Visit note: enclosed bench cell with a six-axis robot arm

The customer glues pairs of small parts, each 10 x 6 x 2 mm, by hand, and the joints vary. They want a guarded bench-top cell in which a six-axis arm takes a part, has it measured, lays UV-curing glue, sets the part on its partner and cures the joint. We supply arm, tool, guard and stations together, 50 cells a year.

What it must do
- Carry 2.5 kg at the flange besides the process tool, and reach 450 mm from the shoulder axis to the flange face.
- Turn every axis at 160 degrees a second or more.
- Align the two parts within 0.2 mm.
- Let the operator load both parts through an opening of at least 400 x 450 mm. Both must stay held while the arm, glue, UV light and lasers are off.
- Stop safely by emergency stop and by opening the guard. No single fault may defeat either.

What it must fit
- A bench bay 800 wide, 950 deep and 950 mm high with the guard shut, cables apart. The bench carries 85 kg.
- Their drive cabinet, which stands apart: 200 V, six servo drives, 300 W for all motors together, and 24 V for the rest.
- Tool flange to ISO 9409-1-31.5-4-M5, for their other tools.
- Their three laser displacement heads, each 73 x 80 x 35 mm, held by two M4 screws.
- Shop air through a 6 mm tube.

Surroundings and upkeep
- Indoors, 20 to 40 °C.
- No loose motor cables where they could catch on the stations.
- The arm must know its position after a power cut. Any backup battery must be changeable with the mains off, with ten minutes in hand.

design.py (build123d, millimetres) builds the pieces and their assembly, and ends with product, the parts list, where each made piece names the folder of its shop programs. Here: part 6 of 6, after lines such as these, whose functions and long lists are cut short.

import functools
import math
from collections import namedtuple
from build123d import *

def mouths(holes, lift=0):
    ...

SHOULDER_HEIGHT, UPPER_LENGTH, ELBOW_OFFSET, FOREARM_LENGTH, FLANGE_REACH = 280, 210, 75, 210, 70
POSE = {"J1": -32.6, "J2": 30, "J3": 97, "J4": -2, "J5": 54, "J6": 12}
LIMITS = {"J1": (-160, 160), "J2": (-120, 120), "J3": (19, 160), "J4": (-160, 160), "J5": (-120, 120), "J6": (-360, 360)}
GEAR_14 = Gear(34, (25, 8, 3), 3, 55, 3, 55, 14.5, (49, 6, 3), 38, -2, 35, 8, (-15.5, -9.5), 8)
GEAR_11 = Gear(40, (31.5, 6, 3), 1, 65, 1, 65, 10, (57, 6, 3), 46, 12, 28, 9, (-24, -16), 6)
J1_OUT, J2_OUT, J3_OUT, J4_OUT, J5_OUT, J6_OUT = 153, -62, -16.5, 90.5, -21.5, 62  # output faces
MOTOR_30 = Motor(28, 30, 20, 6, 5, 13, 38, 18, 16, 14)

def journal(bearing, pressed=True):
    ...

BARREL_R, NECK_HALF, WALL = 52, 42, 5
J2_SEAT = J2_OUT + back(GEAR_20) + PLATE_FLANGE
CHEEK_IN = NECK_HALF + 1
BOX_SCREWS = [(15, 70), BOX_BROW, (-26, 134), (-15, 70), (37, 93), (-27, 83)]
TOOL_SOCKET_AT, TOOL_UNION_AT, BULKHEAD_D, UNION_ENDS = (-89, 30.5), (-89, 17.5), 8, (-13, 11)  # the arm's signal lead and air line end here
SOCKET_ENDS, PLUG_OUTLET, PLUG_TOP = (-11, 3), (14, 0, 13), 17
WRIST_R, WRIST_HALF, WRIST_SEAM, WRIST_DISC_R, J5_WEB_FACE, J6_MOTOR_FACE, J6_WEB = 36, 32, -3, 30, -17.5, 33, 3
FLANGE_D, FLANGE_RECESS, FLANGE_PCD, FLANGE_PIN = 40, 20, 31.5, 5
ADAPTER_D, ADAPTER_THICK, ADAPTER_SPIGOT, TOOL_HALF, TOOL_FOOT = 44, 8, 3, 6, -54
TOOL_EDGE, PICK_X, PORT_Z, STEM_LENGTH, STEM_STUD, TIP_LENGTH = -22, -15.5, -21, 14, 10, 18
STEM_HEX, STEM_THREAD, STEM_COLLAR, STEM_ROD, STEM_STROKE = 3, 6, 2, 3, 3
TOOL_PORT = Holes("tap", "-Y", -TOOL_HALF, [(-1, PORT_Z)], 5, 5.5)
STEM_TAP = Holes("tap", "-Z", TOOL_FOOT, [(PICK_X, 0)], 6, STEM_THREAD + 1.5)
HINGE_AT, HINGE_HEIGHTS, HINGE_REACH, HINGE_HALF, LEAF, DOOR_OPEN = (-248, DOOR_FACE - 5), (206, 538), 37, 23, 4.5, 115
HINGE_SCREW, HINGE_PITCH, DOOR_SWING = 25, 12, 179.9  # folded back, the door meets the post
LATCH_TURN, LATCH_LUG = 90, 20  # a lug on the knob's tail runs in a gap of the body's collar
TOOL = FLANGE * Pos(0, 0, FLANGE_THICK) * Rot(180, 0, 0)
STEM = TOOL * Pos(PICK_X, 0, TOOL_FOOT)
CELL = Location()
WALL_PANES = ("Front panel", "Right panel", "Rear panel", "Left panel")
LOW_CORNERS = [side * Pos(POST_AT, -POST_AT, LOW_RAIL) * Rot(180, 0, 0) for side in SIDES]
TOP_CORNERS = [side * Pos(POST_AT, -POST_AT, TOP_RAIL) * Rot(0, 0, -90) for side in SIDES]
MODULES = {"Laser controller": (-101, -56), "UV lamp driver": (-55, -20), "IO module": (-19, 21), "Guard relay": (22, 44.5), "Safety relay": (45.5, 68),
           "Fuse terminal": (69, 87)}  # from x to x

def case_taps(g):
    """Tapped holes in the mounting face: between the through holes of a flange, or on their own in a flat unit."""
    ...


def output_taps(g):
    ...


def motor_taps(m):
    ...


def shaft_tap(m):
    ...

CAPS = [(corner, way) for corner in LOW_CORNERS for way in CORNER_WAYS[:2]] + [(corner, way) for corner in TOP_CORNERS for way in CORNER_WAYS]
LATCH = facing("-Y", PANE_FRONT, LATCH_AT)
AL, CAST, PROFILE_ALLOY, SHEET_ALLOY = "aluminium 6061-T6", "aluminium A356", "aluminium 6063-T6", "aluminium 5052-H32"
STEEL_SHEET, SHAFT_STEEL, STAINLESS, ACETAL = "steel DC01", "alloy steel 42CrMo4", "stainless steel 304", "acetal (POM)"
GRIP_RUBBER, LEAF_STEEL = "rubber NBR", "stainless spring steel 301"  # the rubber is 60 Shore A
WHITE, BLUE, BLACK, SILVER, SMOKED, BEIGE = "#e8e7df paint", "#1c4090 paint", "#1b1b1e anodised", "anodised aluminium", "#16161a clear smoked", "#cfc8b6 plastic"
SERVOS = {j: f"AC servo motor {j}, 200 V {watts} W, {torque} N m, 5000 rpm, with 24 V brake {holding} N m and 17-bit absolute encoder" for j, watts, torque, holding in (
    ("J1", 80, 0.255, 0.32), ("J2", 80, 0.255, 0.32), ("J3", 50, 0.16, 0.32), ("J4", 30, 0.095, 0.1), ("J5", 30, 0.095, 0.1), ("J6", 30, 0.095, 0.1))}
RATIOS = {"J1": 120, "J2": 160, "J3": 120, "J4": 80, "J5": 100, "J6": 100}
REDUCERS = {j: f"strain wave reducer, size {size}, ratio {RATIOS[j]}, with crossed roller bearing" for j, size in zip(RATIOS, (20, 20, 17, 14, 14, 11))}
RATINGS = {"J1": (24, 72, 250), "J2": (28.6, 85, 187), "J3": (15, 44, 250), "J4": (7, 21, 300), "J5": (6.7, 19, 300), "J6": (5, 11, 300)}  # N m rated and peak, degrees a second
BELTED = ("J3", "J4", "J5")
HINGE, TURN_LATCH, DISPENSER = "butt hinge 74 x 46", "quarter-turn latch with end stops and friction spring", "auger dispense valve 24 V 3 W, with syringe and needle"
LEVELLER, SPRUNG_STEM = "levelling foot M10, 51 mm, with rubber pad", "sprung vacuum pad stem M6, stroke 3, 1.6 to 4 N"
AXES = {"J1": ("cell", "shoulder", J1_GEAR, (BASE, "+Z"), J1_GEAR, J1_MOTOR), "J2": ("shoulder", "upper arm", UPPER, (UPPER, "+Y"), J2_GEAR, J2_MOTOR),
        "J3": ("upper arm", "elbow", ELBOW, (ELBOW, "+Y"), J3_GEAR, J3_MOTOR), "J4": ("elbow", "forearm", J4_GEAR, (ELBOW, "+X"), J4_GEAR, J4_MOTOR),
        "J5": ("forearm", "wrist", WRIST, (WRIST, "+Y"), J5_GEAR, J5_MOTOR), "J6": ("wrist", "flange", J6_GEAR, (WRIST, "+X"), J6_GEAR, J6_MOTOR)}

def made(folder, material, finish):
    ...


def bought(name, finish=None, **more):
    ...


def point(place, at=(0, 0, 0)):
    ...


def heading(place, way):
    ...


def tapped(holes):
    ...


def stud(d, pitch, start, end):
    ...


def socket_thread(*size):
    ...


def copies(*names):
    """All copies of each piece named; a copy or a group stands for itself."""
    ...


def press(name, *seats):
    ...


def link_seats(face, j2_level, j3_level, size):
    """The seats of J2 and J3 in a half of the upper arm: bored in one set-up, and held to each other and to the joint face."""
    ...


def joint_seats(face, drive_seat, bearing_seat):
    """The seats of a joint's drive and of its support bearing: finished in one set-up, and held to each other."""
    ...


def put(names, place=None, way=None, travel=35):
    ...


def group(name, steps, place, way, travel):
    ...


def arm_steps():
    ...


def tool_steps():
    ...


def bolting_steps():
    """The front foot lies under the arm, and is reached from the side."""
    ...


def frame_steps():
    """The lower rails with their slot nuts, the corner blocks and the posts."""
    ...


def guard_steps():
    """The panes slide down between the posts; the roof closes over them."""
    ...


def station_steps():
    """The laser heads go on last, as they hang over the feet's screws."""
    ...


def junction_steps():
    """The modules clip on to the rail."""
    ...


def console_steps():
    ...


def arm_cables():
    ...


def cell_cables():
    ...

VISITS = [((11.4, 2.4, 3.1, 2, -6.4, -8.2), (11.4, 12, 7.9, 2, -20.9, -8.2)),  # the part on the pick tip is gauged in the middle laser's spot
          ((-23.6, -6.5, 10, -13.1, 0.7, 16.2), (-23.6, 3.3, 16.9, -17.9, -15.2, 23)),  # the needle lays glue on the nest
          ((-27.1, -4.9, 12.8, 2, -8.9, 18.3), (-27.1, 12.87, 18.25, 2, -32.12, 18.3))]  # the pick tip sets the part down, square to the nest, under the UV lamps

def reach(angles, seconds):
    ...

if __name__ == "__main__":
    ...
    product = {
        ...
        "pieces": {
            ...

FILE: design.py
            "J5 belt": bought("timing belt 246-3GT, 3 mm pitch, 6 wide", "black rubber", material="rubber CR"),
            "J5 circular spline": bought(REDUCERS["J5"], "steel", grams=155, material="steel", threads=tapped(case_taps(GEAR_14))),
            "J5 crossed roller bearing": bought(REDUCERS["J5"], "chrome", grams=4, material="steel"),
            "J5 output seal": bought(REDUCERS["J5"], "black rubber", grams=1, material="rubber NBR"),
            "J5 flexspline": bought(REDUCERS["J5"], "steel", grams=55, material="steel", threads=tapped(output_taps(GEAR_14))),
            "J5 wave generator": bought(REDUCERS["J5"], "steel", grams=32, material="steel"),
            "J5 input plate": made("j5_input_plate", AL, "aluminium"),
            "J5 case screw": bought("ISO4762 M3x10"),
            "J5 input plate screw": bought("ISO4762 M4x10"),
            "J5 input shaft": made("j5_input_shaft", SHAFT_STEEL, "blackened steel"),
            "J5 shaft seal": bought("shaft seal 6 x 10 x 2", "black rubber", grams=0.3, material="rubber NBR"),
            "J5 front input bearing inner ring": bought("ball bearing 618/6, 6 x 13 x 3.5", "steel", grams=0.7),
            "J5 front input bearing outer ring": bought("ball bearing 618/6, 6 x 13 x 3.5", "steel", grams=1.3),
            "J5 rear input bearing inner ring": bought("ball bearing 618/6, 6 x 13 x 3.5", "steel", grams=0.7),
            "J5 rear input bearing outer ring": bought("ball bearing 618/6, 6 x 13 x 3.5", "steel", grams=1.3),
            "Support hub": made("support_hub", AL, "aluminium"),
            "Support hub screw": bought("ISO4762 M3x8"),
            "J5 support bearing inner ring": bought("sealed ball bearing 6808-2RS C3", "steel", grams=12),
            "J5 support bearing outer ring": bought("sealed ball bearing 6808-2RS C3", "steel", grams=19),
            "Ejector bracket": made("ejector_bracket", SHEET_ALLOY, BLACK),
            "Ejector bracket screw": bought("ISO4762 M3x8", "steel"),
            "Tool socket": bought("keyed panel connector M8, 6 poles, 30 V 1.5 A", "steel", grams=6, material="brass C360",
                                  threads=[stud(BULKHEAD_D, 0.5, 0, SOCKET_ENDS[0]), stud(BULKHEAD_D, 1, SOCKET_ENDS[1], SOCKET_ENDS[1] + 5)]),
            "Tool socket nut": bought("panel nut M8 x 0.5", "steel", threads=[socket_thread(BULKHEAD_D, 0.5, 0, 2.5)]),
            "Tool lead plug": bought("angled plug M8, 6 poles, moulded on three leads", "black plastic", grams=5, material="TPU",
                                     threads=[socket_thread(BULKHEAD_D, 1, SOCKET_ENDS[1], SOCKET_ENDS[1] + 5)]),
            "Air union": bought("miniature bulkhead union M8 for 4 mm tube", "steel", grams=6, material="brass C360", threads=[stud(BULKHEAD_D, 0.75, 0, UNION_ENDS[0])]),
            "Air union nut": bought("panel nut M8 x 0.75", "steel", threads=[socket_thread(BULKHEAD_D, 0.75, 0, 3)]),
            "Vacuum ejector": bought("vacuum ejector with solenoid valve 24 V and silencer, 0.39 MPa", "black plastic", grams=28, material="aluminium A380"),
            "Ejector screw": bought("ISO4762 M3x30"),
            "Syringe valve": bought("3/2 solenoid valve 24 V 1 W, normally vented, with regulator set to 0.07 MPa", "black plastic", grams=15, material="PBT-GF30"),
            "Hose tie": bought("cable tie", "black plastic", material="PA6"),
            "Wrist": made("wrist", CAST, WHITE),
            "J5 output screw": bought("ISO4762 M3x10"),
            "Wrist cover": made("wrist_cover", "PA12", WHITE),
            "Wrist cover screw": bought("ISO4762 M3x10", "steel"),
            "J6 motor stator": bought(SERVOS["J6"], "black paint", grams=115, material="steel", threads=tapped(motor_taps(MOTOR_30))),
            "J6 motor rotor": bought(SERVOS["J6"], "steel", grams=48, material="steel", threads=tapped(shaft_tap(MOTOR_30))),
            "J6 brake": bought(SERVOS["J6"], "steel", grams=52, material="steel"),
            "J6 encoder": bought(SERVOS["J6"], "black plastic", grams=20, material="PBT-GF30"),
            "Wrist tie": bought("heat-stabilised cable tie", "black plastic", material="PA6"),
            "J6 shaft seal": bought("shaft seal 8 x 14 x 3", "black rubber", grams=0.6, material="rubber NBR"),
            "J6 sealing washer": bought("copper sealing washer 3.2 x 6 x 0.5", "copper", material="copper"),
            "J6 motor screw": bought("ISO7380 M3x8"),
            "J6 hub washer": bought("large washer ISO 7093 M3", "steel"),
            "J6 hub screw": bought("ISO4762 M3x6"),
            "J6 circular spline": bought(REDUCERS["J6"], "blackened steel", grams=170, material="steel"),
            "J6 crossed roller bearing": bought(REDUCERS["J6"], "chrome", grams=6, material="steel"),
            "J6 output seal": bought(REDUCERS["J6"], "black rubber", grams=1, material="rubber NBR"),
            "J6 flexspline": bought(REDUCERS["J6"], "steel", grams=80, material="steel", threads=tapped(output_taps(GEAR_11))),
            "J6 wave generator": bought(REDUCERS["J6"], "steel", grams=24, material="steel"),
            "J6 case screw": bought("ISO4762 M3x12", "blackened steel"),
            "Tool flange": made("tool_flange", SHAFT_STEEL, "blackened steel"),
            "Flange screw": bought("ISO4762 M3x10"),
            "Flange dowel": bought("ISO2338 3x10"),
            "Flange pin": bought("diamond locating pin 5 x 12", "steel", material="steel"),
            "Tool adapter": made("tool_adapter", AL, BLACK),
            "Adapter screw": bought("ISO4762 M5x14", "steel"),
            "Tool plate": made("tool_plate", AL, BLACK),
            "Tool plate screw": bought("ISO4762 M4x12"),
            "Tool fitting": bought("push-in fitting M5 for 4 mm tube", "steel", grams=3, material="brass C360", threads=[stud(5, 0.8, 0, -4)]),
            "Tool plug": bought("ISO4026 M4x4"),
            "Tool plate pin": bought("ISO2338 4x10"),
            "Clamp pin": bought("ISO2338 3x10"),
            "Pick stem": bought(SPRUNG_STEM, "steel", grams=2, material="brass C360", threads=[stud(STEM_TAP.d, 1, 0, STEM_THREAD)]),
            "Pick plunger": bought(SPRUNG_STEM, "steel", grams=3, material="stainless steel 303", threads=[stud(5, 0.8, -STEM_LENGTH, -STEM_LENGTH - STEM_STUD)]),
            "Pick spring": bought(SPRUNG_STEM, "steel", grams=0.2, material="spring steel"),  # wire 0.5, four active coils, 11 long when free
            "Tip guide": {**made("tip_guide", LEAF_STEEL, "stainless steel"), "flexible": True},
            "Tip guide screw": bought("ISO7380 M3x5", "steel"),
            "Pick tip": made("pick_tip", ACETAL, BEIGE),
            "Valve clamp": made("valve_clamp", AL, BLACK),
            "Clamp screw": bought("ISO4762 M3x12"),
            "Pinch screw": bought("ISO4762 M3x20", "steel"),
            "Dispense valve": bought(DISPENSER, "stainless steel", grams=110, material="stainless steel 304"),
            "Dispense nozzle": bought(DISPENSER, "black plastic", grams=5, material="PP"),
            "Dispense drive": bought(DISPENSER, BLACK, grams=50, material="aluminium 6061-T6"),
            "Syringe": bought(DISPENSER, "#c9cbd0 plastic", grams=10, material="PP"),
            "Syringe cap": bought(DISPENSER, "#1a35c0 plastic", grams=6, material="PP"),
        },
        "bodies": {
            "cell": copies("Deck"),
            "door": copies("Hinge door leaf", "Door", "Door screw", "Door washer", "Door nut", "Door handle", "Handle screw", "Door magnet", "Magnet screw",
                "Door stiffener", "Stiffener screw"),
            "latch": copies("Latch knob"),
            "J1 rotor": copies("J1 motor rotor", "J1 hub washer", "J1 hub screw", "J1 wave generator"),
            "shoulder": copies("J1 flexspline", "Turntable", "J1 output screw", "Turntable clamp", "Turntable clamp screw", "Shoulder", "Turntable screw", "J1 stop bolt", "J2 stop pin", "Hub grip",
                "Blanking screw", "Skirt screw", "J2 motor stator", "J2 brake", "J2 encoder", "Motor plate-2", "J2 shaft seal", "J2 O-ring", "J2 sealing washer", "J2 motor screw",
                "J2 circular spline", "J2 crossed roller bearing", "J2 output seal", "J2 case screw", "J2 support bearing inner ring"),
            "J2 rotor": copies("J2 motor rotor", "J2 hub washer", "J2 hub screw", "J2 wave generator"),
            "upper arm": copies("J2 flexspline", "J2 support bearing outer ring", "Upper arm", "J2 output screw", "Upper arm cheek", "Cheek screw", "Harness clamp",
                "Harness clamp screw", "Left arm cover", "Right arm cover", "Left arm cover screw", "Right arm cover screw", "J3 motor stator", "J3 brake", "J3 encoder",
                "J3 motor mount", "J3 motor screw", "J3 mount screw", "J3 belt", "J3 circular spline", "J3 crossed roller bearing", "J3 output seal", "J3 case screw",
                "J3 rear input bearing outer ring", "J3 support bearing outer ring", "J3 shaft seal", "Harness tie-1", "Harness tie screw-1"),
            "J3 rotor": copies("J3 motor rotor", "J3 motor pulley", "J3 motor pulley set screw"),
            "J3 input": copies("J3 input pulley", "J3 input pulley set screw", "J3 wave generator", "J3 input shaft", "J3 front input bearing inner ring",
                "J3 rear input bearing inner ring"),
            "elbow": copies("J3 flexspline", "J3 front input bearing outer ring", "J3 support bearing inner ring", "Elbow housing", "J3 output screw", "J3 stop pin", "J4 stop screw",
                "Left elbow cover", "Right elbow cover", "Left elbow cover screw", "Right elbow cover screw", "J4 motor stator", "J4 brake", "J4 encoder",
                "J4 motor bracket", "J4 motor screw", "J4 bracket screw", "J4 belt", "J4 circular spline", "J4 crossed roller bearing", "J4 output seal", "J4 case screw",
                "J4 input bearing outer ring", "J4 shaft seal", "Hub liner-1", "Harness tie-2", "Harness tie screw-2"),
            "J4 rotor": copies("J4 motor rotor", "J4 motor pulley", "J4 motor pulley set screw"),
            "J4 input": copies("J4 input pulley", "J4 input pulley set screw", "J4 wave generator", "J4 input bearing inner ring", "J4 front input bearing inner ring"),
            "forearm": copies("J4 flexspline", "Forearm", "J4 output screw", "J4 stop pin", "Cable guard", "Forearm plug", "Forearm cover", "Left forearm cover screw",
                "Right forearm cover screw", "J5 motor stator", "J5 brake", "J5 encoder", "J5 motor mount", "J5 motor screw", "J5 mount screw", "J5 belt",
                "J5 circular spline", "J5 crossed roller bearing", "J5 output seal", "J5 input plate", "J5 case screw", "J5 input plate screw",
                "J5 rear input bearing outer ring", "Support hub", "Support hub screw", "J5 support bearing inner ring", "Ejector bracket", "Ejector bracket screw",
                "Guard grip", "Fork tie", "Harness tie screw-3", "Hub liner-2", "Tool socket", "Tool socket nut", "Tool lead plug", "Air union", "Air union nut",
                "Vacuum ejector", "Syringe valve", "Ejector screw", "Hose tie", "J4 front input bearing outer ring", "J4 front shaft seal", "J5 shaft seal"),
            "J5 rotor": copies("J5 motor rotor", "J5 motor pulley", "J5 motor pulley set screw"),
            "J5 input": copies("J5 input pulley", "J5 input pulley set screw", "J5 wave generator", "J5 input shaft", "J5 front input bearing inner ring",
                "J5 rear input bearing inner ring"),
            "wrist": copies("J5 flexspline", "J5 front input bearing outer ring", "J5 support bearing outer ring", "Wrist", "J5 output screw", "Wrist cover", "Wrist cover screw",
                "J6 motor stator", "J6 brake", "J6 encoder", "J6 motor screw", "J6 circular spline", "J6 crossed roller bearing", "J6 output seal", "J6 case screw",
                "J6 shaft seal", "J6 sealing washer", "Wrist tie"),
            "J6 rotor": copies("J6 motor rotor", "J6 hub washer", "J6 hub screw", "J6 wave generator"),
            "flange": copies("J6 flexspline", "Tool flange", "Flange dowel", "Flange screw", "Flange pin", "Tool adapter", "Adapter screw", "Tool plate", "Tool plate screw", "Tool fitting",
                "Tool plug", "Pick stem", "Pick spring", "Valve clamp", "Clamp screw", "Pinch screw", "Dispense valve", "Dispense nozzle", "Dispense drive", "Syringe",
                "Syringe cap", "Tool plate pin", "Clamp pin", "Tip guide", "Tip guide screw"),
            "pick tip": copies("Pick plunger", "Pick tip"),
        },

        # The arm's and the tool's screws are set with thread locker, the tool plug and air fittings with thread sealant.
        # The reducers of J3 to J6 are bedded on liquid gasket. The standoffs and earth studs are self-clinching; their heads and grooves, and the ribs of caps and plugs, are drawn as fitted
        "joins": [
            *[[f"Corner cap-{k + 1}", f"Corner block-{(LOW_CORNERS + TOP_CORNERS).index(corner) + 1}", "press"] for k, (corner, _) in enumerate(CAPS)],
            *press("Grommet", "Deck"), *press("Base pin", "Deck"), *press("J4 stop pin", "Forearm"), *press("Guard grip", "Cable guard"),
            *press("Standoff", "Connector panel"), *press("Earth stud", "Connector panel"), *press("Flange pin", "Tool adapter"),
            *press("J1 shaft seal", "Motor plate-1"), *press("J2 shaft seal", "Motor plate-2"), *press("Cable guard", "Forearm"), *press("Forearm plug", "Forearm"),
            *press("Nest insert", "Nest"),  # its knurl is melted in
            *press("J3 wave generator", "J3 input shaft"), *press("J5 wave generator", "J5 input shaft"),
            *press("J3 shaft seal", "Upper arm"), *press("J5 shaft seal", "J5 input plate"), *press("J6 shaft seal", "J6 motor stator"),
            *press("J1 drive pin", "Base"), *press("Flange dowel", "Tool flange"), *press("J2 stop pin", "Shoulder"), *press("J3 stop pin", "Elbow housing"),
            *press("Hub grip", "Shoulder"), *press("Hub liner", "Elbow housing", "Support hub"), ["Wrist tie-1", "J6 brake-1", "tie"],
            *press("J2 support bearing inner ring", "Shoulder"), *press("J3 support bearing inner ring", "Elbow housing"), *press("J5 support bearing outer ring", "Wrist"),
            *[join for j in ("J3", "J5") for end in ("front", "rear") for join in press(f"{j} {end} input bearing inner ring", f"{j} input shaft")],
            *press("Station pin", "Deck"), *press("Tool plate pin", "Tool plate"), *press("Clamp pin", "Tool plate"), ["Tie mount-1", "Deck-1", "glue"],
            # A gasket's lips grip the edge of its pane
            *[[strip, pane, "clamp"] for strip, pane in zip(copies("Post gasket", "Rail gasket"), copies(*WALL_PANES) * 4 + copies("Roof panel") * 4)],
            *[[module, "Junction box-1", "clamp"] for module in copies(*MODULES)], ["Dispense valve-1", "Valve clamp-1", "clamp"]],
        # The ranges are the arm's own. In this cell the controller's zones keep it short of the panes, deck and stations. With this tool on, its
        # software limits are J5 -30 to 90 and J6 -15 to 60, which keep the syringe off the forearm and leave slack in the tool's lead and tubes.
        # A further zone keeps the ejector off the upper arm: while J3 is past 140, J4 stays within 90 either way.
        "joints": [
            *[joint for j, (on, moves, at, way, gear, motor) in AXES.items() for joint in (
                {"name": j, "type": "hinge", "on": on, "moves": moves, "at": point(at), "axis": heading(*way), "range": [end - POSE[j] for end in LIMITS[j]]},
                *[{"name": f"{j} {part}", "type": "hinge", "on": on, "moves": f"{j} {part}", "at": point(place, (0, 0, -20)), "axis": heading(*way)}
                  for part, place in [("input", gear)] * (j in BELTED) + [("rotor", motor)]])],
            {"name": "door", "type": "hinge", "on": "cell", "moves": "door", "at": [*HINGE_AT, HINGE_HEIGHTS[0]], "axis": [0, 0, 1], "range": [DOOR_OPEN - DOOR_SWING, DOOR_OPEN], "holds_by": "hand"},
            {"name": "latch", "type": "hinge", "on": "cell", "moves": "latch", "at": point(LATCH), "axis": [0, -1, 0], "range": [0, LATCH_TURN], "holds_by": ["Latch body-1", "Latch knob-1"]},
            {"name": "pick stroke", "type": "slide", "on": "flange", "moves": "pick tip", "at": point(STEM), "axis": heading(STEM, "+Z"), "range": [0, STEM_STROKE]}],
        "springs": [{"copy": "Pick spring-1", "from": ["flange", point(STEM, (0, 0, -STEM_HEX))], "to": ["pick tip", point(STEM, (0, 0, STEM_COLLAR - STEM_LENGTH))]}],
        "bends": [["Tip guide-1", "Pick tip-1"]],
        "stops": [{"joint": "door", "at": DOOR_OPEN, "between": ["Door-1", "Front panel-1"]}, {"joint": "door", "at": DOOR_OPEN - DOOR_SWING, "between": ["Door-1", "Post-4"]},
                  *[{"joint": "latch", "at": end, "between": ["Latch knob-1", "Latch body-1"]} for end in (0, LATCH_TURN)],
                  *[{"joint": "pick stroke", "at": end, "between": ["Pick plunger-1", "Pick stem-1"]} for end in (0, STEM_STROKE)]],
        "couples": [
            *[{"follows": f"{j} {'input' if j in BELTED else 'rotor'}", "drive": j, "ratio": -ratio, "between": [f"{j} wave generator-1", f"{j} flexspline-1"], "unit": True}
              for j, ratio in RATIOS.items()],
            *[{"follows": f"{j} rotor", "drive": f"{j} input", "between": [f"{j} motor pulley-1", f"{j} input pulley-1"], "belt": f"{j} belt-1"} for j in BELTED]],
        "drives": [{"joint": j, "by": [f"{j} motor stator-1", f"{j} motor rotor-1"], "rated": rated, "peak": peak, "speed": speed, "brake": True}
                   for j, (rated, peak, speed) in RATINGS.items()],
        "tools": [{"on": "Tool flange-1", "at": point(TOOL), "payload_kg": 2.5}],
        # Supply rails, all from the controller's cabinet, which is left out:
        #   motors: six 200 V servo drives, 300 W in all, 2.7 A at peak on J1 and J2, fused in the cabinet, through the motor connector
        #   earth: from the motor connector to the inner stud of the connector panel, and from its outer stud to the deck
        #   brakes: 24 V, 0.25 A each, from the brake outputs; they close without power
        #   encoders: 5 V, 0.6 A; the battery board keeps their turn counts from its 3.6 V lithium cell. The battery core carries the cell alone, so
        #     the encoders warn of it under 3.1 V; a 0.22 F capacitor then gives 20 minutes to change it with the mains off
        #   cell: 24 V, 5 A, through the 8 mm control cable (supply, fieldbus) to the 5 A fuse in the junction box
        #   tool: 24 V, 0.25 A, from the 1 A fuse beside it, which guards the signal connector and the lead through the arm
        # J1 to J6 each have a power lead of six 0.25 mm2 cores (three phases, earth, brake pair). The encoders share one screened bus lead of five
        # cores (5 V, 0 V, battery, data pair) with a branch to each. Every lead ends in a keyed plug of 5 x 10, which passes the cable guard and the J2 hub.
        # In the junction box the laser heads end on their controller and the UV lamps on their driver; the console buttons, the valve terminal and the
        # signal lead end on the IO module. The arm's signal lead ends in the tool socket on the forearm, and its air line in the union beside it.
        # The tool's plug carries three leads of two cores: to the auger, to the ejector's solenoid and to the syringe valve.
        # Shop air passes the regulator and its shut-off valve to the terminal's supply plate. One 3/2 valve feeds the nest's vacuum generator; the other
        # feeds the arm's air line, and vents it at an emergency stop. The ejector's green tube goes to the pick tip, the syringe valve's blue one to the syringe.
        # There are two safety circuits of two channels each, with a relay and a cable to the cabinet of their own.
        #   Emergency stop: the button opens the safety relay, whose pair goes to the controller's emergency stop input. In every mode that cuts the drives
        #     and lets the brakes close. The relay also takes the 24 V from the valve terminal, which vents, and from all that the guard relay feeds.
        #   Guard: the door switch opens the guard relay, whose pair goes to the protective stop input. That stops the arm, unless the pendant's key is on
        #     teach and its enabling switch is held. The relay takes the 24 V from the UV lamp driver, the laser controller, the auger and the syringe valve.
        # So with the door open only the two vacuums work: the operator lays one part in the nest's pocket and one in the pick tip's, and holds each with
        # its console button.
        "cables": arm_cables() + cell_cables(),
        # The harness is threaded joint by joint, before its clamps and the covers close; the steps below leave all cables out
        "order": [
            put("Deck"), *[step for k in range(1, 5) for step in group(f"foot {k}", [put(f"Levelling foot-{k}, Foot pad-{k}"), put(f"Foot nut-{k}", CELL, "+Z")], CELL, "-Z", 20)],
            *group("frame", frame_steps(), CELL, "+Z", 30), put("Frame washer", CELL, "-Z"), put("Frame screw", CELL, "-Z"), *station_steps(),
            put("Base pin", CELL, "+Z"), *group("arm", arm_steps() + tool_steps(), CELL, "+Z", 760),
            *bolting_steps(), put("Earth tag-3", CELL, "+Z"), put("Deck earth screw", CELL, "+Z"), {**put("Hose tie"), "in_place": "tied"},
            *guard_steps(), *console_steps(), *junction_steps()],
        "show": [*[reach(*move) for above, down in VISITS for move in ((above, 0.8), (down, 0.5), (above, 0.4))], reach([0] * 6, 0.8),
                 {"move": {"door": DOOR_OPEN}, "seconds": 1}, {"move": {"latch": LATCH_TURN}, "seconds": 0.3}],
        "tolerances": {"Upper arm": link_seats((BOX_SCREWS[1][0], CHEEK_IN, BOX_SCREWS[1][1] + 4.5), J2_OUT + 1, -CHEEK_IN - 1.5, "H7"),
                       "Upper arm cheek": link_seats((0, CHEEK_IN, 150), CHEEK_IN + 4, CHEEK_IN + 4, "JS7"),
                       "Shoulder": joint_seats((40, NECK_HALF, SHOULDER_HEIGHT), (0, J2_SEAT + 6, SHOULDER_HEIGHT), (journal("6812") / 2, CHEEK_IN + 4, SHOULDER_HEIGHT)),
                       "Elbow housing": joint_seats((30, NECK_HALF, 0), (0, J3_OUT + 2, 0), (journal("6808") / 2, CHEEK_IN + 4, 0)),
                       "Wrist": joint_seats((28, WRIST_HALF, 0), (0, J5_OUT + 2, 0), (0, WRIST_HALF - 4, 0)),
                       "together": [["Tool plate", "Valve clamp"]]},
        "spec": {"grams": 68000,  # the arm's 15 kg, and an estimate of 53 kg for the cell
                 "volts": 200, "watts": 300, "mates": [["Tool flange-1", f"PCD {FLANGE_PCD}"]],
                 # the pick tip's way carries a vacuum of 0.8 bar, stated as a pressure
                 "flows": [{"of": "air", "bar": 0.8, "in": point(TOOL, (PICK_X, 0, TOOL_FOOT - STEM_LENGTH - TIP_LENGTH + 1)), "out": point(TOOL * mouths(TOOL_PORT, 13)[0]), "bore": 1.2}]},
    }
